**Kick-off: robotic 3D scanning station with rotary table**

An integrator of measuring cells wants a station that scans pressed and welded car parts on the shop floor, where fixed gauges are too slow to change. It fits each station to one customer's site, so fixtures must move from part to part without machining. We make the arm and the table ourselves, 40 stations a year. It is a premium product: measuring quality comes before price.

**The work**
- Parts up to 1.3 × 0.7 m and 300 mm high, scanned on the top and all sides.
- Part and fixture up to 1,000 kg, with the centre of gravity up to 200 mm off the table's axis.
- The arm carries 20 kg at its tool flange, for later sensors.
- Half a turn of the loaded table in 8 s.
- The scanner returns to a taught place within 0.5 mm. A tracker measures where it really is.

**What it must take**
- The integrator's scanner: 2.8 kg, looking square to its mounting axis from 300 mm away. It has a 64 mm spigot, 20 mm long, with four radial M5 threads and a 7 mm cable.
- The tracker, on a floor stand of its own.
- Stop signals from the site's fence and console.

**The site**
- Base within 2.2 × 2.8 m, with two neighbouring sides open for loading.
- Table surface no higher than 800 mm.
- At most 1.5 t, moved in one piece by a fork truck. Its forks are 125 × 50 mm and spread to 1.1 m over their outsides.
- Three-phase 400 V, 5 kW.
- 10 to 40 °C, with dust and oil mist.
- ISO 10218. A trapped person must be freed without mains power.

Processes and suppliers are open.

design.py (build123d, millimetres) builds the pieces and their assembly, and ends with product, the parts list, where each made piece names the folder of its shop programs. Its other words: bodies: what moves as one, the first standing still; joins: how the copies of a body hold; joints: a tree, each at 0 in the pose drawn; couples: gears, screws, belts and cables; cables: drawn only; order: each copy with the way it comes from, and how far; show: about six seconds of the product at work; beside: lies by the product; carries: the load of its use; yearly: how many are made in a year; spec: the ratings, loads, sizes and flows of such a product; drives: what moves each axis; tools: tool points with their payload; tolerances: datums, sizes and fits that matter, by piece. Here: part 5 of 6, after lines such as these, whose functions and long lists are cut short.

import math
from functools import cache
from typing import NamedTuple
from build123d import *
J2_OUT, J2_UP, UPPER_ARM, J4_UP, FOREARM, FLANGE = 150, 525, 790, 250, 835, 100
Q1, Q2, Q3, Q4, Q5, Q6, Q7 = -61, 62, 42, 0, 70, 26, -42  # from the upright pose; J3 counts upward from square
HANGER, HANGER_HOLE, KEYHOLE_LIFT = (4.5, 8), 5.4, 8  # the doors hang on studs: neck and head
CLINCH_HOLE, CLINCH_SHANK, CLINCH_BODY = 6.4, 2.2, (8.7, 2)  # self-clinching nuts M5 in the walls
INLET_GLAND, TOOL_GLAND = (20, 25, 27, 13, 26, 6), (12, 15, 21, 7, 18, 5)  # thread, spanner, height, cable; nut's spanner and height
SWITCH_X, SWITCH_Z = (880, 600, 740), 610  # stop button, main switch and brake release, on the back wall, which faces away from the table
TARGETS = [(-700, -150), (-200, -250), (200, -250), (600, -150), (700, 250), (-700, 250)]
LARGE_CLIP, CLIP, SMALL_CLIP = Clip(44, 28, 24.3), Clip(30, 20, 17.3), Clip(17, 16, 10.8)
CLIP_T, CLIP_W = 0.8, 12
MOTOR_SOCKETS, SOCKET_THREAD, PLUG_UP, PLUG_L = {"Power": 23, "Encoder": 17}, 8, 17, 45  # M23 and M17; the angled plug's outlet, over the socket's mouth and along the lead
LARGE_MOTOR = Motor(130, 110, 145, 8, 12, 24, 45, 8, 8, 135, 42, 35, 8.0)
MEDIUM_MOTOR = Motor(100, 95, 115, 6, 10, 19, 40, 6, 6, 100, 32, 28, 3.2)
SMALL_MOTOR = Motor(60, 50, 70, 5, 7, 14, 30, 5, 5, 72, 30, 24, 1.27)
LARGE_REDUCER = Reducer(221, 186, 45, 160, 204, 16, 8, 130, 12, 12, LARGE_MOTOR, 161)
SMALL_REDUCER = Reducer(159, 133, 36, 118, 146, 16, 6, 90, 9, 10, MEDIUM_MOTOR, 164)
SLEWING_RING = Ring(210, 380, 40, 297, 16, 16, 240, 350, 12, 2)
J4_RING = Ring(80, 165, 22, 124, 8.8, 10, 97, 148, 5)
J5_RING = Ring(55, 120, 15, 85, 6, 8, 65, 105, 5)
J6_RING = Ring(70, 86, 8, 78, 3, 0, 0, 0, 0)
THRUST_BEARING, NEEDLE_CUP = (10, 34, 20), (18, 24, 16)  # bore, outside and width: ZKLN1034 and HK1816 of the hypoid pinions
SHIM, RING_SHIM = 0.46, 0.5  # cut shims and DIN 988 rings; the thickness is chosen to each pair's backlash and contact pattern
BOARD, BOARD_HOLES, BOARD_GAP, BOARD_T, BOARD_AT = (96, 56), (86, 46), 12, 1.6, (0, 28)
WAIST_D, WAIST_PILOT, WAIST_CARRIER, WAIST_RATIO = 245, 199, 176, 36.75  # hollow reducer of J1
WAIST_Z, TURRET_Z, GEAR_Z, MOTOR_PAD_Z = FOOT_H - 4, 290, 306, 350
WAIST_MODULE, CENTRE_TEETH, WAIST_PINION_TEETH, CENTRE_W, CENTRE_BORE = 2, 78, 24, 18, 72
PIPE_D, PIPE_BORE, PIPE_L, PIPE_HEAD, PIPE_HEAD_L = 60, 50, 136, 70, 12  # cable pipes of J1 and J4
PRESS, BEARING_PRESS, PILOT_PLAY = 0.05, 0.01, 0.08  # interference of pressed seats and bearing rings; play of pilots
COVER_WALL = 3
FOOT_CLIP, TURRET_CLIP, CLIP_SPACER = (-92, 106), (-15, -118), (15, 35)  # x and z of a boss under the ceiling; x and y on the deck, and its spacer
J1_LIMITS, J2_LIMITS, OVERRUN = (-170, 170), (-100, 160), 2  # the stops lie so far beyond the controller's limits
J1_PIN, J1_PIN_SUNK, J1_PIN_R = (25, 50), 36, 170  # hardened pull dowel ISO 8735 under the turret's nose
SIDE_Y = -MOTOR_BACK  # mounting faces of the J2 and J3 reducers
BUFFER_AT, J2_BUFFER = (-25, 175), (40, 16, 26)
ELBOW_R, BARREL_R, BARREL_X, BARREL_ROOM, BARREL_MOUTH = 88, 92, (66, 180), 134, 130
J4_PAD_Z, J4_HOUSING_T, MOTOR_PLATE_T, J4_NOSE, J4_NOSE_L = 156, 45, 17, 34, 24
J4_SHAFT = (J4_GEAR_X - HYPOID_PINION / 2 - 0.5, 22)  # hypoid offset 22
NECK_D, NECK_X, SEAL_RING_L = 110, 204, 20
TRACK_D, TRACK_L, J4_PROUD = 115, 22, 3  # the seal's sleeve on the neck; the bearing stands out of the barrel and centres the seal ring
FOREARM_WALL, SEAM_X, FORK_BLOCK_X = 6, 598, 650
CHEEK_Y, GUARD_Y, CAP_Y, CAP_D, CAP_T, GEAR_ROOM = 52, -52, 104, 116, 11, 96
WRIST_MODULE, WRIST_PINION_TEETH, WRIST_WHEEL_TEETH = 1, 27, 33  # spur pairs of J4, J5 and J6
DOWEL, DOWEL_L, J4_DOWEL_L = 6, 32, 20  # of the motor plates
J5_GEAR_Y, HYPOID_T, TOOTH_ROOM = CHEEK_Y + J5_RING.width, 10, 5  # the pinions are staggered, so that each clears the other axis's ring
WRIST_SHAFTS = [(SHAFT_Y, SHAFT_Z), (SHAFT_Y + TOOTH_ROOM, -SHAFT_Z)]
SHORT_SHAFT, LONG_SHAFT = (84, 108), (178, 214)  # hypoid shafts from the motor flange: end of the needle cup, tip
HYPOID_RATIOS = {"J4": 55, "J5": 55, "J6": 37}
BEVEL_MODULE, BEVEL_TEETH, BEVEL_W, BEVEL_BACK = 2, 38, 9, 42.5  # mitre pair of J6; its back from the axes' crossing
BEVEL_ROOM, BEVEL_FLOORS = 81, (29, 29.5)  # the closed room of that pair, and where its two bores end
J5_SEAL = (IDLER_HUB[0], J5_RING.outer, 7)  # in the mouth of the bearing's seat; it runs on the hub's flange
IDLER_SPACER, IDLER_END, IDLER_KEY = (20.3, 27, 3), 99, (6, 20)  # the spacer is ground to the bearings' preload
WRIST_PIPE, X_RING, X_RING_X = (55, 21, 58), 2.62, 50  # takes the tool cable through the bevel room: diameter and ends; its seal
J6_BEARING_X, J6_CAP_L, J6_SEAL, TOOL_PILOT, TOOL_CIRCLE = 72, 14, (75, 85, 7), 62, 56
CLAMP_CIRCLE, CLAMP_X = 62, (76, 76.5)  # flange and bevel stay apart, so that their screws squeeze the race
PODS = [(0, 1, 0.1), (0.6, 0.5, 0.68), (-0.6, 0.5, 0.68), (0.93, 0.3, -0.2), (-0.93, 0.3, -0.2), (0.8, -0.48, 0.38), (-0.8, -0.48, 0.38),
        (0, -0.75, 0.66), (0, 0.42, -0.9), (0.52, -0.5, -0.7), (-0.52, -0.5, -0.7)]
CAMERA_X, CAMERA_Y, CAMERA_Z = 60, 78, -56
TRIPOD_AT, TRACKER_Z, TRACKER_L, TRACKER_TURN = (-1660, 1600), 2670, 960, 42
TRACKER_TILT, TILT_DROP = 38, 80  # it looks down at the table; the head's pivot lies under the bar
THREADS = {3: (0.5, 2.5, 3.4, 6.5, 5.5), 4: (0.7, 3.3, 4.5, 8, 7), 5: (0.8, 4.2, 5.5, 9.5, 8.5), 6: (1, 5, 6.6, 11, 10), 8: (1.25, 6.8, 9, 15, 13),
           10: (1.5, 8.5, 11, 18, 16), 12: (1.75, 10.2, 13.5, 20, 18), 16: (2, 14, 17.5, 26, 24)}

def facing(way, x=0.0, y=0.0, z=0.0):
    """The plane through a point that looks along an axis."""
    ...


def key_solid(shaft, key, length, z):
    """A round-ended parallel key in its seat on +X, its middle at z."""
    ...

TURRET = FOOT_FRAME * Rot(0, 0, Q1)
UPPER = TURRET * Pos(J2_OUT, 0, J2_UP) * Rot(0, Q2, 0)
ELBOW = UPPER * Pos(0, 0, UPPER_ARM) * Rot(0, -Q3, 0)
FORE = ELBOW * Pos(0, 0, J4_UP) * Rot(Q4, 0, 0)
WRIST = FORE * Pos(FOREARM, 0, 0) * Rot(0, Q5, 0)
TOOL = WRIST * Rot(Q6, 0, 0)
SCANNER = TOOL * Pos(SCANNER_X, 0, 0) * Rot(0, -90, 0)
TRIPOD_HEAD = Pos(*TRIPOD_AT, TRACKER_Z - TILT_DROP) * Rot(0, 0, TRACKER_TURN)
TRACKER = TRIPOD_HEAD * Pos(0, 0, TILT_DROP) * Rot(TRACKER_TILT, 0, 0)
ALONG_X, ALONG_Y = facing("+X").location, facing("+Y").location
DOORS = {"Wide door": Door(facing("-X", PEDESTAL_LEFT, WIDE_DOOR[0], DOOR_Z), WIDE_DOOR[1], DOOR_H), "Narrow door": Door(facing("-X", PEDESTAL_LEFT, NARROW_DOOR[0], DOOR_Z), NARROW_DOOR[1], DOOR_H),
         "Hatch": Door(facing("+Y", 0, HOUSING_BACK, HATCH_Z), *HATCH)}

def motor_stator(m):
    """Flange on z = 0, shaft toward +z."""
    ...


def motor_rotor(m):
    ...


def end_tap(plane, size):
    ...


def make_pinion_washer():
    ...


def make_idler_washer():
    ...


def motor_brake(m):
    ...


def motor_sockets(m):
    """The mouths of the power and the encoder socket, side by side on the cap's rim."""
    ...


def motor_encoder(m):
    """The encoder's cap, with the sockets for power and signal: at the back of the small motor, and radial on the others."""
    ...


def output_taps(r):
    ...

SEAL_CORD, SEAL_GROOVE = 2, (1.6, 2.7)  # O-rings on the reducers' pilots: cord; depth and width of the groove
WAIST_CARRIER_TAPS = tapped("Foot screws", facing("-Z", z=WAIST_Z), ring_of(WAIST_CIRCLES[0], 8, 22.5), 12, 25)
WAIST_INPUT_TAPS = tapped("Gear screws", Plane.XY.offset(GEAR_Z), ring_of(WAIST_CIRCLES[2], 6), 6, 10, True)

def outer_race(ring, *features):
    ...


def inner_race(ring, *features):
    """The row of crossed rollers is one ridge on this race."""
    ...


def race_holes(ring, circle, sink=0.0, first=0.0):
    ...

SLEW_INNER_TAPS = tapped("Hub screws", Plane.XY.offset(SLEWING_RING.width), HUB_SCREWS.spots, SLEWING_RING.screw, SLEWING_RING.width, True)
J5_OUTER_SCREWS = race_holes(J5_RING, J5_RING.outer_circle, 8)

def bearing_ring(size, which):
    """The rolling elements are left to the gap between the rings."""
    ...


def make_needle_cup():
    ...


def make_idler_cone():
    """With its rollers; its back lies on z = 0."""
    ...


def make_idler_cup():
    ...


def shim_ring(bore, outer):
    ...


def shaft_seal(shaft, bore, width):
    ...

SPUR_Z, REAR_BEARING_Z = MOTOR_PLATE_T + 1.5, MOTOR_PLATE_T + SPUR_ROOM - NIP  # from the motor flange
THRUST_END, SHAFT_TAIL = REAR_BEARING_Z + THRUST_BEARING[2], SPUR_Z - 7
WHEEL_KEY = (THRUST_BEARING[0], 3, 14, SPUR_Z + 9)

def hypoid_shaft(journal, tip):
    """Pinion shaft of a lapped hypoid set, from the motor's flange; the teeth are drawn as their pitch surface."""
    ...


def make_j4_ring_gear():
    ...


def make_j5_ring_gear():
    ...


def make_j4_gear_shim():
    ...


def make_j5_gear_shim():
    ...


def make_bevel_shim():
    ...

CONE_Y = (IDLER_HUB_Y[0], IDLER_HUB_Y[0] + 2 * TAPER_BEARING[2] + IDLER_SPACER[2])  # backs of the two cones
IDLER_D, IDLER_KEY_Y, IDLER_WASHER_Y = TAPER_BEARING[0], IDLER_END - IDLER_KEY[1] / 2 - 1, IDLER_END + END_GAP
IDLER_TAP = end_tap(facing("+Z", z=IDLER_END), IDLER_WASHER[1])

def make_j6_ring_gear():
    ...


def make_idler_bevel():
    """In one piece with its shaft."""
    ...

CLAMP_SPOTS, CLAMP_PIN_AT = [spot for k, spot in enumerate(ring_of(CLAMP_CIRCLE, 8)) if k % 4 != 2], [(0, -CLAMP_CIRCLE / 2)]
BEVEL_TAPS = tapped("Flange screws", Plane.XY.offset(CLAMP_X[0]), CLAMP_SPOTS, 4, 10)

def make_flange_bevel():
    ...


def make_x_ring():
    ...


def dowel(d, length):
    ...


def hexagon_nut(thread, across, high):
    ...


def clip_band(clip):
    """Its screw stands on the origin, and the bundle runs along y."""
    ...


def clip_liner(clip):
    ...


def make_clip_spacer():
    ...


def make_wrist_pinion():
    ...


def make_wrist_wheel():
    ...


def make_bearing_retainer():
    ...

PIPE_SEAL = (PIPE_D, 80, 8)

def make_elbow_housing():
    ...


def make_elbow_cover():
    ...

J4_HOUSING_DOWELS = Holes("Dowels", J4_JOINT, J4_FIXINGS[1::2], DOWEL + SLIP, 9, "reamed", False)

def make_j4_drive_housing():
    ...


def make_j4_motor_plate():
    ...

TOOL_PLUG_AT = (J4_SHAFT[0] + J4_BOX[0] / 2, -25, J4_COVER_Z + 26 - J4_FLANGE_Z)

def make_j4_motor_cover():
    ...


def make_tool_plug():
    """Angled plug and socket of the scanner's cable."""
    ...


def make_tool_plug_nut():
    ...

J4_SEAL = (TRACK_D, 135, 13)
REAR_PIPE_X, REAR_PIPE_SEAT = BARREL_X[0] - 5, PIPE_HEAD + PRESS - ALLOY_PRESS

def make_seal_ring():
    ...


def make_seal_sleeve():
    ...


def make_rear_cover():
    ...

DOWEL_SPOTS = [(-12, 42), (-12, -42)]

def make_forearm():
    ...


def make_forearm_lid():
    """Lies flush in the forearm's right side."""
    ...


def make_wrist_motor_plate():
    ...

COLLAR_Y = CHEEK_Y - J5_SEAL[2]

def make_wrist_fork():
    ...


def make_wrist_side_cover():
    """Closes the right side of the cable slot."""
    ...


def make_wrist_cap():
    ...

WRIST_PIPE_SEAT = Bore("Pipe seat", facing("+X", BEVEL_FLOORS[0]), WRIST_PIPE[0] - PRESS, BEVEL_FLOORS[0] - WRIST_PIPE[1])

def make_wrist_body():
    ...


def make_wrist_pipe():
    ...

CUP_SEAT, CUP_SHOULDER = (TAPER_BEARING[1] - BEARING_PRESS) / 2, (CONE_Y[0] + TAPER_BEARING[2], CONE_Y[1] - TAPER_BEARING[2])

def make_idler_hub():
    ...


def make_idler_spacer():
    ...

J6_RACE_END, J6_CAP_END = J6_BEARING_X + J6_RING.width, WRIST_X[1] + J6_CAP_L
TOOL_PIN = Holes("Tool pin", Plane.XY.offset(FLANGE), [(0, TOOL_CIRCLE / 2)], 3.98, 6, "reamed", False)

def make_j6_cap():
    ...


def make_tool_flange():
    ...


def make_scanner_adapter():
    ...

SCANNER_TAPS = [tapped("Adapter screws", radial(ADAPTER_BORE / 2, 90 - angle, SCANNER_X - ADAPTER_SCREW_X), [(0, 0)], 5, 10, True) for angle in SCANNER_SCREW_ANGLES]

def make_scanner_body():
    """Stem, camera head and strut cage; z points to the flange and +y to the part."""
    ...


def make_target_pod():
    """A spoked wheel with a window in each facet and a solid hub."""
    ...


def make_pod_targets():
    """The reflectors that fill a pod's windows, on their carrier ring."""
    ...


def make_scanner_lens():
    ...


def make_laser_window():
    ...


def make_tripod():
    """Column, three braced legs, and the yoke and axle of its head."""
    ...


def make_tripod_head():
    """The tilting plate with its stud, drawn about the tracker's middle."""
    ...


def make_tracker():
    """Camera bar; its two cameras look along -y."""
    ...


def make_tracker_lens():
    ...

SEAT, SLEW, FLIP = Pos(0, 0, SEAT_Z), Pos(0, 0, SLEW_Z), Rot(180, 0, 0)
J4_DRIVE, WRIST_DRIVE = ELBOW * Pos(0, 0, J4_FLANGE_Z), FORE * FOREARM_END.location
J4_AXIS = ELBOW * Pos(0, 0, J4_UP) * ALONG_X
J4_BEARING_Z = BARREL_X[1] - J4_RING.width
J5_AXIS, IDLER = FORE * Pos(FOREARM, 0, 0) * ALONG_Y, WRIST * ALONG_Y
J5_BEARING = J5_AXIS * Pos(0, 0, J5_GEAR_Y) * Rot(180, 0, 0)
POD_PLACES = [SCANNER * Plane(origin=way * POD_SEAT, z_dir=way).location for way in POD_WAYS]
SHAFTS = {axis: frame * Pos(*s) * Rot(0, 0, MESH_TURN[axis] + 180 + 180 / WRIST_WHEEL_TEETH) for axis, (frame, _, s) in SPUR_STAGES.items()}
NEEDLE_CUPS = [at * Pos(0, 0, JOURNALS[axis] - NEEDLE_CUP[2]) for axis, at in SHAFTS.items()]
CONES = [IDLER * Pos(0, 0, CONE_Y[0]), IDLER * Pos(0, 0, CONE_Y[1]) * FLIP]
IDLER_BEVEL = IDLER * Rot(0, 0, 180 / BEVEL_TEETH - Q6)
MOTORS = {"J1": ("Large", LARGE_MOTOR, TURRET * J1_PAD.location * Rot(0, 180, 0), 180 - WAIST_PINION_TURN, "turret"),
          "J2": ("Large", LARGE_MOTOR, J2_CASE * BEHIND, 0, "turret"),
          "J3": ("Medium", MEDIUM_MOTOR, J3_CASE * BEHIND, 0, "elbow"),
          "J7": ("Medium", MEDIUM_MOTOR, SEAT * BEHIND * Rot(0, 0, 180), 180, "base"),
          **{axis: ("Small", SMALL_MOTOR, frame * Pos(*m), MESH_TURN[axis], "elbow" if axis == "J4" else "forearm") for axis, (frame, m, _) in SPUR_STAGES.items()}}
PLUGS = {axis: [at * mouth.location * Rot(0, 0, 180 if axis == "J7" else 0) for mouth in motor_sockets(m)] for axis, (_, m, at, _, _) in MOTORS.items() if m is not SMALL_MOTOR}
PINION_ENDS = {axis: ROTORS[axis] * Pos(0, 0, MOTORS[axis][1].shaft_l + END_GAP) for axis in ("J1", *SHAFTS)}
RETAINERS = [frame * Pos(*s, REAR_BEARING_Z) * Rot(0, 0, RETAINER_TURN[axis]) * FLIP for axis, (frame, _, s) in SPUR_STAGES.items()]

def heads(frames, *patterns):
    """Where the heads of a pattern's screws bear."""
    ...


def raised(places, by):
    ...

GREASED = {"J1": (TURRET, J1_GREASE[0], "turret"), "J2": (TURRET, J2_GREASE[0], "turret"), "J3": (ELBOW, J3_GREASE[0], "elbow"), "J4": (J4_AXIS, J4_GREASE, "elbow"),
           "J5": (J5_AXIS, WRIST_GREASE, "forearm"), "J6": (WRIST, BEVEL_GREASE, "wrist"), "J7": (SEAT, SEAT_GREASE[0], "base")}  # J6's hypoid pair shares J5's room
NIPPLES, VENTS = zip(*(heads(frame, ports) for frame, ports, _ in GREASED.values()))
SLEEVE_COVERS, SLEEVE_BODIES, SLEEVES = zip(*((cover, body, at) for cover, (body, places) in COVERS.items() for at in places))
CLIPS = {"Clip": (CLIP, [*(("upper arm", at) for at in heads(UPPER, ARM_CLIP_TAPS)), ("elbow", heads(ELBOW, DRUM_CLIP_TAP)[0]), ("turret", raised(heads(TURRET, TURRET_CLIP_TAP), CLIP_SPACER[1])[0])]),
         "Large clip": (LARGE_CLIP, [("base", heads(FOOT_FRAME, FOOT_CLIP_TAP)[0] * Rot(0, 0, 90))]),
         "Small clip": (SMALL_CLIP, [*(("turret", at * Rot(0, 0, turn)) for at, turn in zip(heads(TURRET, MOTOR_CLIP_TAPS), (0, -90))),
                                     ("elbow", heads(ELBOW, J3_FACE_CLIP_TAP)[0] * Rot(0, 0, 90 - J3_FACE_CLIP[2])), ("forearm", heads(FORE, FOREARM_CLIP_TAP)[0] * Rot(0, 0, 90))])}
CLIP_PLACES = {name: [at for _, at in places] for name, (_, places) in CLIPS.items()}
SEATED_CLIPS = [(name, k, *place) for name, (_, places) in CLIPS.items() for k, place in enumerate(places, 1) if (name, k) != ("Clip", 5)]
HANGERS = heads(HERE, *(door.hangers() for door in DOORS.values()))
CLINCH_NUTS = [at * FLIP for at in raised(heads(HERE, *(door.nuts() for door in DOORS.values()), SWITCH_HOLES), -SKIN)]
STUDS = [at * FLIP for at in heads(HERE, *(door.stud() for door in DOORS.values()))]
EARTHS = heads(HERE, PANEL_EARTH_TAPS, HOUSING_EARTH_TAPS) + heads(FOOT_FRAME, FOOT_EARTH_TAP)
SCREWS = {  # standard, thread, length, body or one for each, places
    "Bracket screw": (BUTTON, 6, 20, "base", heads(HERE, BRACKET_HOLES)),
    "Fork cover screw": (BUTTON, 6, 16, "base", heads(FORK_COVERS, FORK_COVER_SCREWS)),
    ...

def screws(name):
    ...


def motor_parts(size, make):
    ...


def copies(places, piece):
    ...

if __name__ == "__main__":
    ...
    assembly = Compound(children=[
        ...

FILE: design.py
        *copies(CLIP_PLACES["Large clip"], clip_liner(LARGE_CLIP)),  # Large clip liner
        *copies(CLIP_PLACES["Small clip"], clip_band(SMALL_CLIP)),  # Small clip band
        *copies(CLIP_PLACES["Small clip"], clip_liner(SMALL_CLIP)),  # Small clip liner
        CLIP_PLACES["Clip"][-1] * make_clip_spacer(),  # Clip spacer-1
        # elbow, J3 and J4
        ELBOW * make_elbow_housing(),  # Elbow housing-1
        *motor_parts("Medium", motor_stator),  # Medium motor stator
        *motor_parts("Medium", motor_rotor),  # Medium motor rotor
        *motor_parts("Medium", motor_brake),  # Medium motor brake
        *motor_parts("Medium", motor_encoder),  # Medium motor encoder
        ELBOW * make_elbow_cover(),  # Elbow cover-1
        J4_AXIS * Pos(0, 0, J4_BEARING_Z) * outer_race(J4_RING, race_holes(J4_RING, J4_RING.outer_circle, 0, 18)),  # J4 bearing outer race-1
        FORE * ALONG_X * Pos(0, 0, J4_BEARING_Z) * inner_race(J4_RING, race_holes(J4_RING, J4_RING.inner_circle)),  # J4 bearing inner race-1
        J4_AXIS * make_seal_ring(),  # Seal ring-1
        J4_AXIS * Pos(0, 0, BARREL_X[1] + 15) * Rot(180, 0, 0) * shaft_seal(*J4_SEAL),  # J4 seal-1
        J4_AXIS * make_rear_cover(),  # Rear cover-1
        FORE * ALONG_X * make_j4_ring_gear(),  # J4 ring gear-1
        FORE * ALONG_X * Pos(0, 0, J4_BEARING_Z - SHIM) * make_j4_gear_shim(),  # J4 gear shim-1
        SHAFTS["J4"] * hypoid_shaft(*SHORT_SHAFT),  # J4 pinion shaft-1
        J4_DRIVE * make_j4_drive_housing(),  # J4 drive housing-1
        J4_DRIVE * make_j4_motor_plate(),  # J4 motor plate-1
        *copies(raised(heads(J4_DRIVE, J4_HOUSING_DOWELS), -8), dowel(DOWEL, J4_DOWEL_L)),  # J4 dowel
        J4_DRIVE * make_j4_motor_cover(),  # J4 motor cover-1
        J4_DRIVE * facing("+X", *TOOL_PLUG_AT).location * make_tool_plug(),  # Tool plug-1
        J4_DRIVE * facing("+X", *TOOL_PLUG_AT).location * Pos(0, 0, -COVER_WALL - 4) * make_tool_plug_nut(),  # Tool plug nut-1
        *motor_parts("Small", motor_stator),  # Small motor stator
        *motor_parts("Small", motor_rotor),  # Small motor rotor
        *motor_parts("Small", motor_brake),  # Small motor brake
        *motor_parts("Small", motor_encoder),  # Small motor encoder
        *copies([PINION_ENDS[axis] * FLIP for axis in SHAFTS], make_wrist_pinion()),  # Wrist pinion
        *copies([PINION_ENDS[axis] for axis in SHAFTS], make_pinion_washer()),  # Pinion washer
        *copies(raised(SHAFTS.values(), SPUR_Z), make_wrist_wheel()),  # Wrist wheel
        *copies(raised(SHAFTS.values(), SPUR_Z - 5), hexagon_nut(THRUST_BEARING[0], 16, 5)),  # Shaft nut
        *copies(RETAINERS, make_bearing_retainer()),  # Bearing retainer
        *copies(SHAFTS.values(), key_solid(*WHEEL_KEY)),  # Wheel key
        *copies(raised(SHAFTS.values(), REAR_BEARING_Z), bearing_ring(THRUST_BEARING, "outer")),  # Rear bearing outer ring
        *copies(raised(SHAFTS.values(), REAR_BEARING_Z), bearing_ring(THRUST_BEARING, "inner")),  # Rear bearing inner ring
        *copies(raised(SHAFTS.values(), THRUST_END), shim_ring(THRUST_BEARING[0], 16)),  # Pinion shim
        *copies(NEEDLE_CUPS, make_needle_cup()),  # Needle cup
        # forearm and J5
        FORE * make_forearm(),  # Forearm-1
        FORE * make_forearm_lid(),  # Forearm lid-1
        FORE * ALONG_X * make_seal_sleeve(),  # Seal sleeve-1
        FORE * make_wrist_motor_plate(),  # Wrist motor plate-1
        *copies([WRIST_DRIVE * Pos(y, z, (MOTOR_PLATE_T - DOWEL_L) / 2) for y, z in DOWEL_SPOTS], dowel(DOWEL, DOWEL_L)),  # Seam dowel
        FORE * make_wrist_fork(),  # Wrist fork-1
        FORE * make_wrist_side_cover(),  # Wrist side cover-1
        J5_AXIS * make_wrist_cap(),  # Wrist cap-1
        SHAFTS["J5"] * hypoid_shaft(*LONG_SHAFT),  # J5 pinion shaft-1
        SHAFTS["J6"] * hypoid_shaft(*LONG_SHAFT),  # J6 pinion shaft-1
        J5_BEARING * outer_race(J5_RING, J5_OUTER_SCREWS),  # J5 bearing outer race-1
        J5_AXIS * Pos(0, 0, COLLAR_Y) * shaft_seal(*J5_SEAL),  # J5 seal-1
        IDLER * Pos(0, 0, CHEEK_Y) * inner_race(J5_RING, race_holes(J5_RING, J5_RING.inner_circle)),  # J5 bearing inner race-1
        IDLER * make_j5_ring_gear(),  # J5 ring gear-1
        IDLER * Pos(0, 0, J5_GEAR_Y) * make_j5_gear_shim(),  # J5 gear shim-1
        # wrist and J6
        WRIST * make_wrist_body(),  # Wrist body-1
        WRIST * ALONG_X * make_wrist_pipe(),  # Wrist pipe-1
        IDLER * make_idler_hub(),  # Idler hub-1
        *copies(CONES, make_idler_cup()),  # Idler bearing outer ring
        *copies(CONES, make_idler_cone()),  # Idler bearing inner ring
        IDLER * Pos(0, 0, CUP_SHOULDER[0]) * make_idler_spacer(),  # Idler spacer-1
        *copies([IDLER * Pos(0, 0, y) for y in (BEVEL_BACK, CONE_Y[1])], shim_ring(IDLER_D, 28)),  # Idler shim
        IDLER_BEVEL * make_idler_bevel(),  # Idler bevel-1
        IDLER_BEVEL * key_solid(IDLER_D, *IDLER_KEY, IDLER_KEY_Y),  # Idler key-1
        IDLER_BEVEL * make_j6_ring_gear(),  # J6 ring gear-1
        IDLER * Pos(0, 0, IDLER_WASHER_Y) * make_idler_washer(),  # Idler washer-1
        TOOL * ALONG_X * make_flange_bevel(),  # Flange bevel-1
        TOOL * ALONG_X * Pos(0, 0, X_RING_X) * make_x_ring(),  # Wrist pipe seal-1
        TOOL * ALONG_X * Pos(0, 0, J6_BEARING_X - SHIM) * make_bevel_shim(),  # Bevel shim-1
        TOOL * ALONG_X * Pos(*CLAMP_PIN_AT[0], CLAMP_X[1] - 6.5) * dowel(4, 12),  # Gear pin-1
        WRIST * ALONG_X * Pos(0, 0, J6_BEARING_X) * outer_race(J6_RING),  # J6 bearing outer race-1
        TOOL * ALONG_X * Pos(0, 0, J6_BEARING_X) * inner_race(J6_RING),  # J6 bearing inner race-1
        WRIST * ALONG_X * make_j6_cap(),  # J6 cap-1
        WRIST * ALONG_X * Pos(0, 0, J6_CAP_END) * Rot(180, 0, 0) * shaft_seal(*J6_SEAL),  # J6 seal-1
        TOOL * ALONG_X * make_tool_flange(),  # Tool flange-1
        TOOL * ALONG_X * Pos(*TOOL_PIN.spots[0], FLANGE - 5) * dowel(4, 10),  # Tool pin-1
        # scanner and tracker
        TOOL * ALONG_X * make_scanner_adapter(),  # Scanner adapter-1
        SCANNER * make_scanner_body(),  # Scanner body-1
        *copies(POD_PLACES, make_target_pod()),  # Target pod
        *copies(POD_PLACES, make_pod_targets()),  # Pod reflectors
        *copies([SCANNER * facing("+Y", side * CAMERA_X, CAMERA_Y, CAMERA_Z).location for side in (-1, 1)], make_scanner_lens()),  # Scanner lens
        SCANNER * facing("+Y", 0, CAMERA_Y, CAMERA_Z).location * make_laser_window(),  # Laser window-1
        Pos(*TRIPOD_AT) * make_tripod(),  # Tripod-1
        TRACKER * make_tripod_head(),  # Tripod head-1
        TRACKER * make_tracker(),  # Tracker-1
        *copies([TRACKER * facing("-Y", side * (TRACKER_L / 2 - 50), -66).location for side in (-1, 1)], make_tracker_lens()),  # Tracker lens
        # screws
        *screws("Bracket screw"),  # Bracket screw
        *screws("Fork cover screw"),  # Fork cover screw
        *screws("Base joint screw"),  # Base joint screw
        *screws("Door screw"),  # Door screw
        *screws("Cabinet screw"),  # Cabinet screw
        *screws("Earth screw"),  # Earth screw
        *screws("Switch box screw"),  # Switch box screw
        *screws("Fan screw"),  # Fan screw
        *screws("Slewing ring screw"),  # Slewing ring screw
        *screws("Table seat screw"),  # Table seat screw
        *screws("J7 rim screw"),  # J7 rim screw
        *screws("J7 output screw"),  # J7 output screw
        *screws("Link screw"),  # Link screw
        *screws("Bed screw"),  # Bed screw
        *screws("Magnet screw"),  # Magnet screw
        *screws("Hub screw"),  # Hub screw
        *screws("Table top screw"),  # Table top screw
        *screws("Post screw"),  # Post screw
        *screws("Post foot screw"),  # Post foot screw
        *screws("Foot bolt"),  # Foot bolt
        *screws("J1 carrier screw"),  # J1 carrier screw
        *screws("J1 stop screw"),  # J1 stop screw
        *screws("J2 stop screw"),  # J2 stop screw
        *screws("J2 buffer screw"),  # J2 buffer screw
        *screws("Connector plate screw"),  # Connector plate screw
        *screws("Connector screw"),  # Connector screw
        *screws("Battery case screw"),  # Battery case screw
        *screws("Board screw"),  # Board screw
        *screws("J1 case screw"),  # J1 case screw
        *screws("Centre gear screw"),  # Centre gear screw
        *screws("J2 rim screw"),  # J2 rim screw
        *screws("Waist pinion screw"),  # Waist pinion screw
        *screws("Large draw bolt"),  # Large draw bolt
        *screws("Small draw bolt"),  # Small draw bolt
        *screws("Wrist pinion screw"),  # Wrist pinion screw
        *screws("Retainer screw"),  # Retainer screw
        *screws("Idler screw"),  # Idler screw
        *screws("Grease vent screw"),  # Grease vent screw
        *screws("Cover screw"),  # Cover screw
        *screws("Clip screw"),  # Clip screw
        *screws("Spacer screw"),  # Spacer screw
        *screws("Blanking screw"),  # Blanking screw
        *screws("J2 output screw"),  # J2 output screw
        *screws("J3 output screw"),  # J3 output screw
        *screws("Arm cover screw"),  # Arm cover screw
        *screws("J3 rim screw"),  # J3 rim screw
        *screws("J4 bearing screw"),  # J4 bearing screw
        *screws("Rear cover screw"),  # Rear cover screw
        *screws("J4 drive screw"),  # J4 drive screw
        *screws("J4 plate screw"),  # J4 plate screw
        *screws("J4 gear screw"),  # J4 gear screw
        *screws("Fork screw"),  # Fork screw
        *screws("Seam screw"),  # Seam screw
        *screws("J5 bearing screw"),  # J5 bearing screw
        *screws("Wrist cap screw"),  # Wrist cap screw
        *screws("J5 gear screw"),  # J5 gear screw
        *screws("Idler hub screw"),  # Idler hub screw
        *screws("J6 cap screw"),  # J6 cap screw
        *screws("Flange screw"),  # Flange screw
        *screws("Adapter screw"),  # Adapter screw
        *screws("Scanner screw"),  # Scanner screw
        *screws("J1 motor screw"),  # J1 motor screw
        *screws("J2 motor screw"),  # J2 motor screw
        *screws("J3 motor screw"),  # J3 motor screw
        *screws("J4 motor screw"),  # J4 motor screw
        *screws("J5 motor screw"),  # J5 motor screw
        *screws("J6 motor screw"),  # J6 motor screw
        *screws("J7 motor screw"),  # J7 motor screw
    ])


# ================================================================ product
def named(piece, count, first=1):
    return [f"{piece}-{k}" for k in range(first, count + 1)]


def point(frame, *local):
    return [round(v, 3) for v in (frame * Pos(*local or (0, 0, 0))).position]


def way(frame, *local):
    return [round(v, 6) for v in (frame * Pos(*local or (0, 0, 1))).position - frame.position]


def threads(*patterns):
    return [{"male": False, "d": h.d, "pitch": THREADS[h.d][0], "from": point(h.plane.location, u, v, 0), "to": point(h.plane.location, u, v, -h.depth)} for h in patterns for u, v in h.spots]


def stud(d, z0, z1):
    return {"male": True, "d": d, "pitch": THREADS[d][0] if d in THREADS else 1.5, "from": [0, 0, z0], "to": [0, 0, z1]}


def bought(name, material, finish, grams, **more):
    return {"bought": name, "material": material, "finish": finish, "grams": grams, **more}


YELLOW, BLACK, GREY = "#e6c81e paint", "#1d1e21 paint", "#3b4143 paint"
STEEL, IRON, CAST_AL, BAR_AL, GEAR_STEEL = "mild steel S235", "cast iron", "aluminium A356", "aluminium 6061-T6", "case-hardening steel 16MnCr5"
MADE = [
    (STEEL, BLACK, ["Housing floor", "Housing post", "Housing deck", "Joint plate", "Housing front", "Housing side", "Fork channel", "Lifting channel", "Fork cover", "Anchor bracket", "Pedestal floor",
                    "Pedestal post", "Mounting plate", "Joint backing", "Pedestal deck", "Pedestal shell", "Door frame", "Wide door", "Narrow door", "Hatch", "Table hub", "Side rail", "End rail", "Cross rail"]),
    (STEEL, "blackened steel", ["Table seat", "Ring spacer", "Bed shim", "Race spacer", "Torque link"]),
    (STEEL, GREY, ["Connector plate"]),
    ("structural steel S355", GREY, ["J1 stop"]),
    (STEEL, YELLOW, ["Arm cover", "J2 stop"]),
    ("steel C45", "steel", ["Cable pipe", "Wrist pipe", "Seal sleeve", "Idler spacer"]),
    (STEEL, "steel", ["J4 gear shim", "J5 gear shim", "Bevel shim"]),
    ("steel C45", "blackened steel", ["Tool flange", "Waist washer", "Pinion washer", "Idler washer", "Bearing retainer", "Idler hub"]),
    (GEAR_STEEL, "steel", ["Centre gear", "Waist pinion", "Wrist pinion", "Wrist wheel"]),
    (IRON, GREY, ["Foot"]),
    (IRON, YELLOW, ["Turret", "Upper arm"]),
    (CAST_AL, YELLOW, ["Elbow housing", "Forearm", "Wrist fork", "Wrist body"]),
    (BAR_AL, YELLOW, ["Seal ring", "Rear cover", "J4 drive housing", "J4 motor plate", "Wrist motor plate", "Wrist cap", "J6 cap"]),
    (BAR_AL, BLACK, ["Table top", "Post foot", "Post", "Tall post", "Scanner adapter"]),
    ("PA12", YELLOW, ["Shoulder cover", "Harness hood", "Elbow cover", "J4 motor cover", "Wrist side cover", "Forearm lid"]),
    ("FR4", "green", ["Brake board"]),
]
MOTOR_SHEETS = {"Large": ("2.5 kW 8 N m, 130 flange", 19.6, 9800), "Medium": ("1 kW 3.2 N m, 100 flange", 7.8, 4600), "Small": ("400 W 1.27 N m, 60 flange", 1.3, 1600)}
MOTOR_PARTS = {"stator": ("black paint", 0.58), "rotor": ("steel", 0.22), "brake": ("black paint", 0.16), "encoder": ("#c0281e plastic", 0.04)}
WAIST_UNIT = "hollow cycloidal reducer with main bearings, 980 N m, 36.75 to 1"
LARGE_UNIT = "cycloidal reducer with main bearings, 1225 N m, 161 to 1"
SMALL_UNIT = "cycloidal reducer with main bearings, 412 N m, 164 to 1"
# High-ratio hypoid sets are sold as matched reducer gears; their teeth are drawn as pitch surfaces
HYPOID_UNITS = {axis: f"lapped hypoid reducer gear set for {axis}, {ratio} to 1" for axis, ratio in HYPOID_RATIOS.items()}
BEVEL_PAIR = f"lapped mitre gear, module {BEVEL_MODULE}, {BEVEL_TEETH} teeth, case hardened"
THRUST_UNIT = "preloaded double-row angular contact bearing ZKLN1034, 60 degrees, 10 x 34 x 20"
TAPER_UNIT = "taper roller bearing 32004 X, 20 x 42 x 15"
SCANNER_UNIT, TRACKER_UNIT = "optically tracked blue laser scanner 24 V, class 2M", "dual-camera optical tracker 24 V"
TRIPOD_UNIT = "heavy tripod with column and tilting head with friction brake"
RELEASE_UNIT = "brake release station 24 V 2 A, with key selector for seven axes and hold-to-run button"


def races(name, ring, grams, **inner):
    sold = f"sealed crossed roller ring {ring.bore} x {ring.outer} x {ring.width}"
    return {f"{name} outer race": bought(sold, "bearing steel", "ground steel", round(0.6 * grams)), f"{name} inner race": bought(sold, "bearing steel", "ground steel", round(0.4 * grams), **inner)}


def socket_thread(d, mouth, male):
    return {"male": male, "d": d, "pitch": 1, "from": point(mouth.location), "to": point(mouth.location, 0, 0, -SOCKET_THREAD)}


def motor_threads(m, part):
    if part == "rotor":
        return {"threads": threads(end_tap(facing("+Z", z=m.shaft_l), m.end_screw))}
    return {"threads": [socket_thread(*pair, True) for pair in zip(MOTOR_SOCKETS.values(), motor_sockets(m))]} if part == "encoder" and m is not SMALL_MOTOR else {}


PIECES = {
    **{name: {"folder": name.lower().replace(" ", "_"), "material": material, "finish": finish} for material, finish, names in MADE for name in names},
    "Link shim": {"folder": "bed_shim", "material": STEEL, "finish": "blackened steel"},
    **{name: {"bought": f"{standard} M{d}x{length}", "finish": "blackened steel"} for name, (standard, d, length, _, _) in SCREWS.items()},
    **{f"{size} motor {part}": bought(f"AC servo motor {sheet}, 400 V, to 5000 rpm, with shaft seal, 24 V brake of {brake} N m and absolute encoder", "plastic" if part == "encoder" else "steel", finish,
                                      round(share * grams), **motor_threads(m, part))
       for (size, (sheet, brake, grams)), m in zip(MOTOR_SHEETS.items(), (LARGE_MOTOR, MEDIUM_MOTOR, SMALL_MOTOR)) for part, (finish, share) in MOTOR_PARTS.items()},
    **{f"{kind} plug": bought(f"keyed angled plug M{d} x 1 with coupling nut, {poles}", "zinc", "nickel", grams, threads=[socket_thread(d, Plane.XY, False)])
       for (kind, d), poles, grams in zip(MOTOR_SOCKETS.items(), ("4 poles 28 A 630 V and 2 for the brake", "9 poles"), (110, 55))},
    "J1 reducer carrier": bought(WAIST_UNIT, "steel", "blackened steel", 9500, threads=threads(WAIST_CARRIER_TAPS)),
    "J1 reducer case": bought(WAIST_UNIT, "steel", "black paint", 9000),
    "J1 reducer input": bought(WAIST_UNIT, "steel", "steel", 1000, threads=threads(WAIST_INPUT_TAPS)),
    "Large reducer case": bought(LARGE_UNIT, "steel", "black paint", 4900),
    "Large reducer carrier": bought(LARGE_UNIT, "steel", "blackened steel", 8400, threads=threads(output_taps(LARGE_REDUCER))),
    "Large reducer input gear": bought(LARGE_UNIT, "steel", "steel", 600),
    "Small reducer case": bought(SMALL_UNIT, "steel", "black paint", 2000),
    "Small reducer carrier": bought(SMALL_UNIT, "steel", "blackened steel", 3800, threads=threads(output_taps(SMALL_REDUCER))),
    "Small reducer input gear": bought(SMALL_UNIT, "steel", "steel", 500),
    **{f"{size} reducer O-ring": {"bought": f"ORING {pilot - 2 * SEAL_GROOVE[0]:g}x{SEAL_CORD}", "material": "rubber NBR"}
       for size, pilot in (("J1", WAIST_PILOT), ("Large", LARGE_REDUCER.body), ("Small", SMALL_REDUCER.body))},
    **races("Slewing ring", SLEWING_RING, 21300, threads=threads(SLEW_INNER_TAPS)),
    **races("J4 bearing", J4_RING, 2600),
    **races("J5 bearing", J5_RING, 1000),
    **races("J6 bearing", J6_RING, 110),
    **{f"{name} bearing {ring} ring": bought(sold, "bearing steel", "ground steel", grams) for name, sold, weights in (("Rear", THRUST_UNIT, (60, 40)), ("Idler", TAPER_UNIT, (35, 62)))
       for ring, grams in zip(("outer", "inner"), weights)},
    "Needle cup": bought("drawn cup needle bearing HK1816, 18 x 24 x 16", "bearing steel", "steel", 18),
    "Pinion shim": bought("shim ring DIN 988 10 x 16 x 0.5", "steel", "steel", 0.5),
    "Idler shim": bought("shim ring DIN 988 20 x 28 x 0.5", "steel", "steel", 1.2),
    "Shaft nut": {"bought": "ISO4035 M10x1"},
    **{f"{axis} ring gear": bought(HYPOID_UNITS[axis], "steel", "steel", grams) for axis, grams in (("J4", 960), ("J5", 260), ("J6", 380))},
    **{f"{axis} pinion shaft": bought(HYPOID_UNITS[axis], "steel", "steel", grams, threads=[{**stud(10, SPUR_Z, SHAFT_TAIL), "pitch": 1}]) for axis, grams in (("J4", 125), ("J5", 290), ("J6", 290))},
    "Idler bevel": bought(BEVEL_PAIR + ", on its shaft", "steel", "steel", 400, threads=threads(IDLER_TAP)),
    "Flange bevel": bought(BEVEL_PAIR + ", on a hollow hub", "steel", "steel", 690, threads=threads(BEVEL_TAPS)),
    "Wrist pipe seal": bought("X-ring rotary seal 55.25 x 2.62", "rubber NBR", "black rubber", 1.2),
    "Wheel key": bought("parallel key DIN 6885 A 3 x 3 x 14", "steel", "steel", 0.9),
    "Idler key": bought("parallel key DIN 6885 A 6 x 6 x 20", "steel", "steel", 5.3),
    "Seam dowel": {"bought": f"ISO2338 {DOWEL}x{DOWEL_L}"},
    "J4 dowel": {"bought": f"ISO2338 {DOWEL}x{J4_DOWEL_L}"},
    "Gear pin": {"bought": "ISO2338 4x12"},
    "Tool pin": {"bought": "ISO2338 4x10"},
    **{name: bought("rotary shaft seal {} x {} x {}".format(*size), "rubber NBR", "black rubber", grams) for name, size, grams in (("Pipe seal", PIPE_SEAL, 28), ("J4 seal", J4_SEAL, 70), ("J5 seal", J5_SEAL, 20), ("J6 seal", J6_SEAL, 10))},
    "Grease nipple": bought("grease nipple M6", "steel", "zinc steel", 3, threads=[stud(6, 0, -5.5)]),
    "Buffer": bought("stop bush {} x {} x {}, polyurethane on a steel core".format(*J2_BUFFER), "steel", "black rubber", 120),
    "J1 stop pin": bought("hardened pull dowel ISO 8735 {} x {}".format(*J1_PIN), "steel", "ground steel", 175),
    "Cover plug": bought("blind rubber grommet 25 for sheet", "rubber EPDM", "#e6c81e plastic", 5),
    **{name: bought(sold, "rubber EPDM", "black rubber", grams) for name, sold, grams in (("Arm plug", "blind rubber grommet 25", 10),
                                                                                       ("Deck grommet", "rubber grommet 60 x 48", 32), ("Switch grommet", "rubber grommet 40 x 34", 5),
                                                                                       ("Panel grommet", "rubber grommet 60 x 48 for 6 plate", 16), ("Duct grommet", "rubber grommet 60 x 48 for 28 plate", 44),
                                                                                       ("Deck plug", "blind rubber grommet 40", 36), ("Arm grommet", "rubber grommet 60 x 48 for 9 wall", 20),
                                                                                       ("Hood grommet", "rubber grommet 50 x 42 for 3 wall", 8))},
    "Inlet gland": bought("cable gland M20 x 1.5, long thread, cable 7 to 13", "PA6", "black plastic", 13, threads=[stud(20, 0, -11)]),
    "Inlet gland nut": bought("gland lock nut M20 x 1.5, nylon", "PA6", "black plastic", 2, threads=[{**stud(20, 0, INLET_GLAND[5]), "male": False}]),
    "Tool cable gland": bought("cable gland M12 x 1.5, long thread, cable 3.5 to 7", "PA6", "black plastic", 4, threads=[{**stud(12, 0, -11), "pitch": 1.5}]),
    "Tool cable gland nut": bought("gland lock nut M12 x 1.5, nylon", "PA6", "black plastic", 1, threads=[{**stud(12, 0, TOOL_GLAND[5]), "male": False, "pitch": 1.5}]),
    **{f"{name} {part}": bought(f"P-clip {clip.d} mm, band {CLIP_W} wide, rubber-lined steel, M5", material, finish, round(share * clip.d, 1), flexible=True)
       for name, (clip, _) in CLIPS.items() for part, material, finish, share in (("band", "zinc steel", "zinc steel", 0.3), ("liner", "rubber EPDM", "black rubber", 0.08))},
    "Clip spacer": bought("spacer sleeve for M5, {} x {}".format(*CLIP_SPACER), "aluminium", "aluminium", 15),
    "Cover sleeve": bought("knurled compression limiter M5, 7 x 6", "brass", "brass", 0.8),
    "Earth lug": bought("angled ring terminal M6, 4 mm2, with toothed eye", "copper", "tin", 2),
    "Earth stud": {"bought": "STUD M6x12"},
    "Earth nut": {"bought": "ISO4032 M6"},
    "Clinch nut": bought("self-clinching nut M5, knurled shank, for 3 mm sheet", "steel", "zinc steel", 0.9, threads=[{**stud(5, -CLINCH_SHANK, CLINCH_BODY[1]), "male": False}]),
    "Fan nut": {"bought": "ISO10511 M4"},
    "Door hanger": bought("self-clinching keyhole stud, neck 4.5, for 3 mm sheet", "steel", "zinc steel", 1.4),
    "Door grip": bought("snap-in recessed grip 130 x 140 x 40", "ABS", "black plastic", 65),
    "Wall grip": bought("snap-in recessed grip 130 x 90 x 40", "ABS", "black plastic", 48),
    "Post magnet": bought("ferrite pot magnet 40 x 8 with through bore, 90 N", "steel", "blackened steel", 52),
    "Levelling foot": bought("levelling foot M16 x 90, base 60", "steel", "zinc steel", 450, threads=[stud(16, 30, 120)]),
    "Lock nut": {"bought": "ISO4032 M16"},
    "Weld nut": {"bought": "ISO4032 M16", "finish": "steel"},
    "Servo amplifier": bought("six-axis servo amplifier 400 V 5 kVA with safe torque off, dynamic brakes, a separate brake feed and a brake switch for each axis", "steel", "grey paint", 11000),
    "Table amplifier": bought("single-axis servo amplifier 400 V 1 kW with safe torque off, a separate brake feed and a brake switch", "steel", "grey paint", 1900),
    "Robot controller": bought("robot controller main unit 24 V with auxiliary-axis card", "plastic", "yellow plastic", 3200),
    "Power supply": bought("enclosed power supply 400 V to 24 V 480 W with fuse and overload cut-out", "aluminium", "aluminium", 1500),
    "Contactor": bought("contactor 3 pole 400 V 25 A with auxiliary contact 24 V 10 A and mirror contact, coil 24 V", "plastic", "grey plastic", 500),
    "Safety relay": bought("two-channel safety relay 24 V, four safety outputs, monitored reset", "plastic", "yellow plastic", 350),
    "Scanner interface": bought("scanner and tracker interface box 24 V 120 W", "steel", "black paint", 2900),
    "Braking resistor": bought("braking resistor 47 ohm 500 W with thermal cut-out", "aluminium", "aluminium", 900),
    "Stop box": bought("emergency stop station, 2 NC", "plastic", "yellow plastic", 180),
    "Stop button": bought("emergency stop station, 2 NC", "plastic", "red plastic", 30),
    "Isolator box": bought("enclosed main switch 3 pole 400 V 25 A with fuses", "plastic", "grey plastic", 260),
    "Isolator handle": bought("enclosed main switch 3 pole 400 V 25 A with fuses", "plastic", "red plastic", 25),
    **{f"Release {part}": bought(RELEASE_UNIT, "plastic", finish, grams) for part, finish, grams in (("box", "grey plastic", 240), ("selector", "black plastic", 60), ("button", "blue plastic", 25))},
    "Release battery": bought("buffer battery unit 24 V 1.2 Ah with charger and fuse", "steel", "grey paint", 1700),
    "Fan": bought("fan 24 V 4 W, 120 x 25", "plastic", "black plastic", 160),
    "Power connector": bought("keyed circular connector, shell 38, 8 poles 25 A and 28 poles 13 A, 400 V, flange receptacle with plug", "aluminium", "dark grey paint", 200),
    "Signal connector": bought("keyed circular connector, shell 32, 37 poles 5 A, flange receptacle with plug", "aluminium", "dark grey paint", 140),
    "Battery case": bought("encoder battery case with four AA cells, 6 V", "plastic", "black plastic", 160),
    "Board post": bought("hexagon standoff M3 x 12, female, with stud 4 long", "brass", "brass", 2.5, threads=[stud(3, 0, -4), {**stud(3, BOARD_GAP, BOARD_GAP - 7), "male": False}]),
    "Tool plug": bought("angled plug and socket for the scanner cable", "plastic", "black plastic", 110, threads=[stud(20, 0, -8)]),
    "Tool plug nut": bought("gland lock nut M20 x 1.5", "brass", "brass", 6, threads=[{**stud(20, 0, 4), "male": False}]),
    "Table target": bought("reference target with M8 stud", "aluminium", "light grey paint", 45, threads=[stud(8, 0, -12)]),
    "Workpiece": bought("car cross-member to be measured", "steel", "white paint", 9500, prop=True),
    "Scanner body": bought(SCANNER_UNIT, "aluminium", "black paint", 2300, threads=threads(*SCANNER_TAPS)),
    "Target pod": bought(SCANNER_UNIT, "plastic", "black plastic", 32),
    "Pod reflectors": bought(SCANNER_UNIT, "plastic", "#b9b4e6 plastic", 8),
    "Scanner lens": bought(SCANNER_UNIT, "glass", "#4030d0 plastic", 12),
    "Laser window": bought(SCANNER_UNIT, "glass", "#3a1eff plastic", 10),
    "Tripod": bought(TRIPOD_UNIT, "aluminium", "black paint", 13700),
    "Tripod head": bought(TRIPOD_UNIT, "aluminium", "black paint", 300, threads=[stud(10, -42, -30)]),
    "Tracker": bought(TRACKER_UNIT, "aluminium", "black paint", 5600, threads=[{**stud(10, -42, -28), "male": False}]),
    "Tracker lens": bought(TRACKER_UNIT, "glass", "#202438 plastic", 50),
}

MOTOR_NUMBER = {axis: [a for a in MOTORS if MOTORS[a][0] == size].index(axis) + 1 for axis, (size, *_) in MOTORS.items()}


def motor(axis, *parts):
    return [f"{MOTORS[axis][0]} motor {part}-{MOTOR_NUMBER[axis]}" for part in parts or MOTOR_PARTS]


def bearing(name, k):
    return [f"{name} bearing {ring} ring-{k}" for ring in ("outer", "inner")]


STAGE = {axis: k + 1 for k, axis in enumerate(SHAFTS)}
SCANNER_PARTS = ["Scanner body-1", *named("Target pod", len(PODS)), *named("Pod reflectors", len(PODS)), *named("Scanner lens", 2), "Laser window-1"]
TRACKER_PARTS = ["Tripod head-1", "Tracker-1", *named("Tracker lens", 2)]
RAIL_NAMES = [*named("Side rail", 2), *named("End rail", 2), *named("Cross rail", 2)]

BODIES = {
    "base": ["Housing floor-1"],
    "table": ["Slewing ring inner race-1", "Race spacer-1", "Torque link-1", "Link shim-1", "Small reducer carrier-2", "Table hub-1", *RAIL_NAMES, "Table top-1", *named("Post foot", 4), *named("Post", 3),
              "Tall post-1", *named("Post magnet", 4), *named("Table target", len(TARGETS)), "Workpiece-1"],
    "turret": ["Turret-1", "J1 reducer case-1", "J1 reducer O-ring-1", "Pipe seal-1", "Large reducer case-1", "Large reducer O-ring-1", "Shoulder cover-1", "Harness hood-1", "Hood grommet-1",
               "Clip spacer-1", "J1 stop pin-1", "J2 stop-1"],
    "upper arm": ["Upper arm-1", "Large reducer carrier-1", "Small reducer carrier-1", "Arm cover-1", "Buffer-1", *named("Arm plug", 2), *named("Arm grommet", 2), *named("Cover plug", 2)],
    "elbow": ["Elbow housing-1", "Small reducer case-1", "Small reducer O-ring-1", "Elbow cover-1", "J4 bearing outer race-1", "Seal ring-1", "J4 seal-1", "Rear cover-1", "Cable pipe-2", "Bearing retainer-1",
              "J4 drive housing-1", "J4 motor plate-1", "J4 motor cover-1", "Tool plug-1", "Tool plug nut-1", "Rear bearing outer ring-1", "Needle cup-1", *named("J4 dowel", 2)],
    "forearm": ["Forearm-1", "J4 bearing inner race-1", "J4 ring gear-1", "Pipe seal-2", "Wrist motor plate-1", *named("Seam dowel", 2), "Wrist fork-1", "Wrist side cover-1", "Wrist cap-1", *named("Bearing retainer", 3, 2),
                "J5 bearing outer race-1", "J5 seal-1", *named("Rear bearing outer ring", 3, 2), *named("Needle cup", 3, 2), "J4 gear shim-1", "Seal sleeve-1", "Forearm lid-1"],
    "wrist": ["Wrist body-1", "J5 bearing inner race-1", "J5 ring gear-1", "J5 gear shim-1", "Idler hub-1", "Wrist pipe-1", *named("Idler bearing outer ring", 2), "J6 bearing outer race-1", "J6 cap-1", "J6 seal-1"],
    "flange": ["Tool flange-1", "J6 bearing inner race-1", "Flange bevel-1", "Bevel shim-1", "Wrist pipe seal-1", "Gear pin-1", "Tool pin-1", "Scanner adapter-1", *SCANNER_PARTS],
    "J6 idler": ["Idler bevel-1", *named("Idler bearing inner ring", 2), "Idler spacer-1", *named("Idler shim", 2), "Idler key-1", "J6 ring gear-1", "Idler washer-1"],
    "tracker": TRACKER_PARTS,
    "J1 input": ["J1 reducer input-1", "Centre gear-1"],
    "J1 rotor": ["Waist pinion-1", "Waist washer-1"],
    "J2 rotor": ["Large reducer input gear-1"],
    "J3 rotor": ["Small reducer input gear-1"],
    "J7 rotor": ["Small reducer input gear-2"],
    **{f"{axis} rotor": [f"Wrist pinion-{k}", f"Pinion washer-{k}"] for axis, k in STAGE.items()},
    **{f"{axis} pinion": [f"{axis} pinion shaft-1", f"Wrist wheel-{k}", f"Wheel key-{k}", f"Shaft nut-{k}", f"Rear bearing inner ring-{k}", f"Pinion shim-{k}"] for axis, k in STAGE.items()},
}
for axis, (*_, carrier) in MOTORS.items():
    BODIES[carrier] += motor(axis, "stator", "brake", "encoder")
    BODIES[f"{axis} rotor"] += motor(axis, "rotor")
CARRIED = {"Grease nipple": [body for *_, body in GREASED.values()], "Cover sleeve": SLEEVE_BODIES, **{f"{kind} plug": [MOTORS[axis][4] for axis in PLUGS] for kind in MOTOR_SOCKETS},
           **{f"{name} {part}": [body for body, _ in places] for name, (_, places) in CLIPS.items() for part in ("band", "liner")},
           **{name: [carrier] * len(places) if isinstance(carrier, str) else carrier for name, (*_, carrier, places) in SCREWS.items()}}
for name, carriers in CARRIED.items():
    for k, carrier in enumerate(carriers, 1):
        BODIES[carrier].append(f"{name}-{k}")


def hinge(name, on, moves, frame, axis=(0, 0, 1), limits=None, now=0):
    return {"name": name, "type": "hinge", "on": on, "moves": moves, "at": point(frame), "axis": way(frame, *axis), **({"range": [end - now for end in limits]} if limits else {})}


# Each range is the axis's own; the controller narrows it where the arm would meet itself, the deck or the table.
JOINTS = [
    hinge("J1", "base", "turret", TURRET * Pos(0, 0, TURRET_Z - 30), (0, 0, 1), J1_LIMITS, Q1),
    hinge("J2", "turret", "upper arm", UPPER * Pos(0, SIDE_Y, 0), (0, 1, 0), J2_LIMITS, Q2),
    hinge("J3", "upper arm", "elbow", ELBOW * Pos(0, SIDE_Y, 0), (0, -1, 0), (-185, 273), Q3),
    hinge("J4", "elbow", "forearm", FORE * Pos(J4_BEARING_Z + 11, 0, 0), (1, 0, 0), (-200, 200), Q4),
    hinge("J5", "forearm", "wrist", WRIST * Pos(0, CHEEK_Y + 7, 0), (0, 1, 0), (-140, 140), Q5),
    hinge("J6", "wrist", "flange", TOOL * Pos(J6_BEARING_X + 4, 0, 0), (1, 0, 0), (-270, 270), Q6),
    hinge("J7", "base", "table", SLEW * Pos(0, 0, SLEWING_RING.width / 2), (0, 0, 1), (-180, 180), Q7),
    hinge("J1 input", "turret", "J1 input", TURRET * Pos(0, 0, GEAR_Z - 20), (0, 0, -1)),
    {**hinge("tracker tilt", "base", "tracker", TRIPOD_HEAD, (1, 0, 0), (0, 60), TRACKER_TILT), "holds_by": ["Tripod head-1", "Tripod-1"]},
    hinge("J6 idler", "wrist", "J6 idler", IDLER * Pos(0, 0, sum(CONE_Y) / 2)),
    *[hinge(f"{axis} rotor", carrier, f"{axis} rotor", at) for axis, (_, _, at, _, carrier) in MOTORS.items()],
    *[hinge(f"{axis} pinion", MOTORS[axis][4], f"{axis} pinion", at * Pos(0, 0, THRUST_END)) for axis, at in SHAFTS.items()],
]
SPUR_RATIO, WAIST_SPUR_RATIO = WRIST_WHEEL_TEETH / WRIST_PINION_TEETH, CENTRE_TEETH / WAIST_PINION_TEETH
COUPLES = [
    {"follows": "J1 input", "drive": "J1", "ratio": -WAIST_RATIO, "between": ["J1 reducer input-1", "J1 reducer carrier-1"], "unit": True},
    {"follows": "J1 rotor", "drive": "J1 input", "ratio": -WAIST_SPUR_RATIO, "between": ["Waist pinion-1", "Centre gear-1"]},
    {"follows": "J2 rotor", "drive": "J2", "ratio": -LARGE_REDUCER.ratio, "between": ["Large reducer input gear-1", "Large reducer carrier-1"], "unit": True},
    {"follows": "J3 rotor", "drive": "J3", "ratio": -SMALL_REDUCER.ratio, "between": ["Small reducer input gear-1", "Small reducer carrier-1"], "unit": True},
    {"follows": "J7 rotor", "drive": "J7", "ratio": SMALL_REDUCER.ratio, "between": ["Small reducer input gear-2", "Small reducer carrier-2"], "unit": True},
    {"follows": "J6 idler", "drive": "J6", "ratio": -1, "between": ["Idler bevel-1", "Flange bevel-1"]},
    *[{"follows": f"{axis} pinion", "drive": "J6 idler" if axis == "J6" else axis, "ratio": ratio, "between": [f"{axis} pinion shaft-1", f"{axis} ring gear-1"], "unit": True} for axis, ratio in HYPOID_RATIOS.items()],
    *[{"follows": f"{axis} rotor", "drive": f"{axis} pinion", "ratio": -SPUR_RATIO, "between": [f"Wrist pinion-{k}", f"Wrist wheel-{k}"]} for axis, k in STAGE.items()],
]
REDUCER_RATED = {"J1": 980, "J2": 1225, "J3": 412, "J7": 412}  # a motor may hold more than its reducer is rated for
# Ratio, efficiency, the gearing's peak torque and the joint's speed
GEARING = {"J1": (WAIST_RATIO * WAIST_SPUR_RATIO, 0.85, 2450, 195), "J2": (LARGE_REDUCER.ratio, 0.85, 3060, 175), "J3": (SMALL_REDUCER.ratio, 0.85, 1030, 180), "J7": (SMALL_REDUCER.ratio, 0.85, 1030, 30),
           "J4": (HYPOID_RATIOS["J4"] * SPUR_RATIO, 0.6, 140, 360), "J5": (HYPOID_RATIOS["J5"] * SPUR_RATIO, 0.6, 120, 360), "J6": (HYPOID_RATIOS["J6"] * SPUR_RATIO, 0.6, 70, 550)}
DRIVES = [{"joint": axis, "by": motor(axis, "stator", "rotor"), "rated": (rated := int(min(MOTORS[axis][1].torque * ratio * efficiency, REDUCER_RATED.get(axis, math.inf)))), "peak": min(peak, 3 * rated), "speed": speed, "brake": True,
           **({"with": "J5"} if axis == "J6" else {})} for axis, (ratio, efficiency, peak, speed) in GEARING.items()]

WELDS = {  # MAG fillets and stitched seams
    "Housing floor-1": [*named("Housing post", 4), *named("Weld nut", 5), "Fork channel-1", "Fork channel-2", "Lifting channel-1", "Joint plate-1", "Housing front-1", "Housing side-1"],
    "Housing deck-1": [*named("Housing post", 4), "Joint plate-1", "Housing front-1", "Housing side-1"],
    "Pedestal floor-1": [*named("Pedestal post", 4), *named("Weld nut", 9, 6), "Fork channel-3", "Fork channel-4", "Mounting plate-1", "Joint backing-1", "Pedestal shell-1", "Door frame-1"],
    "Pedestal deck-1": [*named("Pedestal post", 4), "Mounting plate-1", "Joint backing-1", "Pedestal shell-1", "Door frame-1"],
    "Housing side-1": ["Housing front-1"],
    "Door frame-1": ["Pedestal shell-1"],
    "Table hub-1": named("Cross rail", 2),
    **{rail: [*named("Cross rail", 2), *named("End rail", 2)] for rail in named("Side rail", 2)},
}
PRESSED = [
    ("Cable pipe-1", "Foot-1"), ("Cable pipe-2", "Rear cover-1"), ("Pipe seal-1", "Turret-1"), ("Pipe seal-2", "Forearm-1"), ("J4 seal-1", "Seal ring-1"), ("J6 seal-1", "J6 cap-1"),
    ("Tool pin-1", "Tool flange-1"), ("Gear pin-1", "Tool flange-1"), ("Wrist pipe-1", "Wrist body-1"), ("Seal sleeve-1", "Forearm-1"), ("J5 seal-1", "Wrist fork-1"), ("J1 stop pin-1", "Turret-1"),
    *[(f"Rear bearing inner ring-{k}", f"{axis} pinion shaft-1") for axis, k in STAGE.items()],
    *[(f"Needle cup-{k}", "J4 drive housing-1" if axis == "J4" else "Wrist fork-1") for axis, k in STAGE.items()],
    *[(ring, "Idler bevel-1") for ring in named("Idler bearing inner ring", 2)],
    *[(ring, "Idler hub-1") for ring in named("Idler bearing outer ring", 2)],
    *[(pin, "Wrist motor plate-1") for pin in named("Seam dowel", 2)],
    *[(pin, "J4 motor plate-1") for pin in named("J4 dowel", 2)],
    *[(f"Cover sleeve-{k}", f"{cover}-1") for k, cover in enumerate(SLEEVE_COVERS, 1)],
    *[(f"Earth stud-{k}", f"{door}-1") for k, door in enumerate(DOORS, 1)],
    *[(f"Clinch nut-{k}", "Housing side-1" if 9 <= k <= 12 else "Door frame-1") for k in range(1, len(CLINCH_NUTS) + 1)],
    *[(f"Door hanger-{k}", "Housing side-1" if k > 4 else "Door frame-1") for k in range(1, len(HANGERS) + 1)],
]
GROMMETS = [("Deck grommet-1", "Pedestal deck-1"), ("Deck plug-1", "Pedestal deck-1"), ("Panel grommet-1", "Mounting plate-1"), ("Duct grommet-1", "Joint plate-1"), ("Door grip-1", "Wide door-1"), *[(g, "Door frame-1") for g in named("Wall grip", 2)],
            *[(g, "Door frame-1") for g in named("Switch grommet", len(SWITCH_X))], *[(g, "Upper arm-1") for g in named("Arm plug", 2) + named("Arm grommet", 2)],
            *[(g, "Arm cover-1") for g in named("Cover plug", 2)], ("Hood grommet-1", "Harness hood-1")]
JOINS = [*[[a, b, "weld"] for a, others in WELDS.items() for b in others], *[[a, b, "press"] for a, b in PRESSED], *[[a, b, "snap"] for a, b in GROMMETS],
         *[["Workpiece-1", magnet, "magnet"] for magnet in named("Post magnet", 3)]]


def band(size, *spots):
    """The limits of size of the round faces at these spots."""
    return {"features": [{"at": list(spot), "size": size} for spot in spots]}


# Within these bands the pressed pipes, sleeve and needle cups stay tight, cold and warm.
WRIST_PIPE_GRIP = BEVEL_FLOORS[0] - WRIST_PIPE_SEAT.depth / 2
TOLERANCES = {
    "Cable pipe": band("js7", ((PIPE_HEAD + PRESS) / 2, 0, PIPE_HEAD_L / 2)),
    "Rear cover": band("H7", (REAR_PIPE_SEAT / 2, 0, REAR_PIPE_X + PIPE_HEAD_L / 2)),
    "Seal sleeve": band("JS6", ((NECK_D - PRESS) / 2, 0, NECK_X - TRACK_L / 2)),
    "Forearm": band([-0.02, 0.02], (NECK_X - TRACK_L / 2, 0, NECK_D / 2)),
    "Wrist pipe": band("js6", (WRIST_PIPE[0] / 2, 0, WRIST_PIPE_GRIP)),
    "Wrist body": band("H6", (WRIST_PIPE_GRIP, 0, WRIST_PIPE_SEAT.d / 2)),
    "J4 drive housing": band("JS6", (*J4_SHAFT, SHORT_SHAFT[0] - NEEDLE_CUP[2] / 2)),
    "Wrist fork": band("JS6", *[(SEAM_X + LONG_SHAFT[0] - NEEDLE_CUP[2] / 2, y, z) for y, z in WRIST_SHAFTS]),
}

UP, DOWN = [0, 0, 1], [0, 0, -1]


def put(names, direction=None, travel=None):
    return {"put": [names] if isinstance(names, str) else names, **({"from": direction, "travel": travel} if direction else {})}


def group(name, *steps):
    return {"group": name, "steps": list(steps)}


def drive_in(name, first=1, last=None, clear=15, aside=None):
    """A pattern's screws, along their own axes; aside brings them in from that side first."""
    _, _, length, _, places = SCREWS[name]
    names = named(name, last or len(places), first)
    return {"put": names, "path": [way(places[first - 1], 0, 0, length + clear), aside]} if aside else put(names, way(places[first - 1]), length + clear)


def fit_motor(axis, gear, fixing, k=1, washer=None, travel=130):
    """The gear is keyed and screwed to the shaft on the bench, and goes in and out with its motor."""
    at = MOTORS[axis][2]
    parts = [put(f"{name}-{k}", way(at), 60) for name in (gear, washer) if name]
    return [group(f"{axis} motor", put(motor(axis)), *parts, drive_in(fixing, k, k, 50)), put(f"@{axis} motor", way(at, 0, 0, -1), travel), drive_in(f"{axis} motor screw")]


def fit_plugs(axis):
    k = list(PLUGS).index(axis) + 1
    return put([f"{kind} plug-{k}" for kind in MOTOR_SOCKETS], way(PLUGS[axis][0]), SOCKET_THREAD + 4)


def fit_wrist_motor(axis):
    return fit_motor(axis, "Wrist pinion", "Wrist pinion screw", STAGE[axis], "Pinion washer", 65)


def grease_fittings(axis):
    k = list(GREASED).index(axis) + 1
    return [put(f"Grease nipple-{k}", way(NIPPLES[k - 1]), 15), drive_in("Grease vent screw", k, k)]


def fit_cover(cover, direction, travel, *fittings, clear=15):
    numbers = [k for k, name in enumerate(SLEEVE_COVERS, 1) if name == cover]
    return [group(cover.lower(), put(f"{cover}-1"), *[put(f"Cover sleeve-{k}", way(SLEEVES[k - 1], 0, 0, -1), 12) for k in numbers], *fittings),
            put(f"@{cover.lower()}", direction, travel), *[drive_in("Cover screw", k, k, clear) for k in numbers]]


def fit_door(door, *fittings):
    k = list(DOORS).index(door) + 1
    inward, outward = way(STUDS[k - 1]), way(STUDS[k - 1], 0, 0, -1)
    return [group(door.lower(), put(f"{door}-1"), put(f"Earth stud-{k}", outward, 20), put(f"Earth lug-{len(EARTHS) + k}", inward, 20), put(f"Earth nut-{k}", inward, 20), *fittings),
            {"put": [f"@{door.lower()}"], "path": [[0, 0, KEYHOLE_LIFT], [100 * v for v in outward]]}, drive_in("Door screw", 4 * k - 3, 4 * k)]


def fit_earths(first, last, clear, aside):
    return [{"put": named("Earth lug", last, first), "path": [way(EARTHS[first - 1], 0, 0, clear), aside]}, drive_in("Earth screw", first, last, clear, aside)]


def fit_clip(k, name="Clip", travel=90):
    """Clips are closed round the harness, and then screwed down."""
    seated = [clip[:2] for clip in SEATED_CLIPS]
    fixing = ("Clip screw", *[seated.index((name, k)) + 1] * 2) if (name, k) in seated else ("Spacer screw",)
    return [put([f"{name} band-{k}", f"{name} liner-{k}"], way(CLIP_PLACES[name][k - 1]), travel), drive_in(*fixing, clear=travel - 10)]


def reducer_unit(size, k, frame, axis):
    """A reducer with its O-ring, and the steps that seat it."""
    return [group(f"{axis} reducer", put([f"{size} reducer {part}-{k}" for part in ("case", "carrier")]), put(f"{size} reducer O-ring-{k}", way(frame, 0, 0, -1), 80)),
            put(f"@{axis} reducer", way(frame), 110), drive_in(f"{axis} rim screw")]
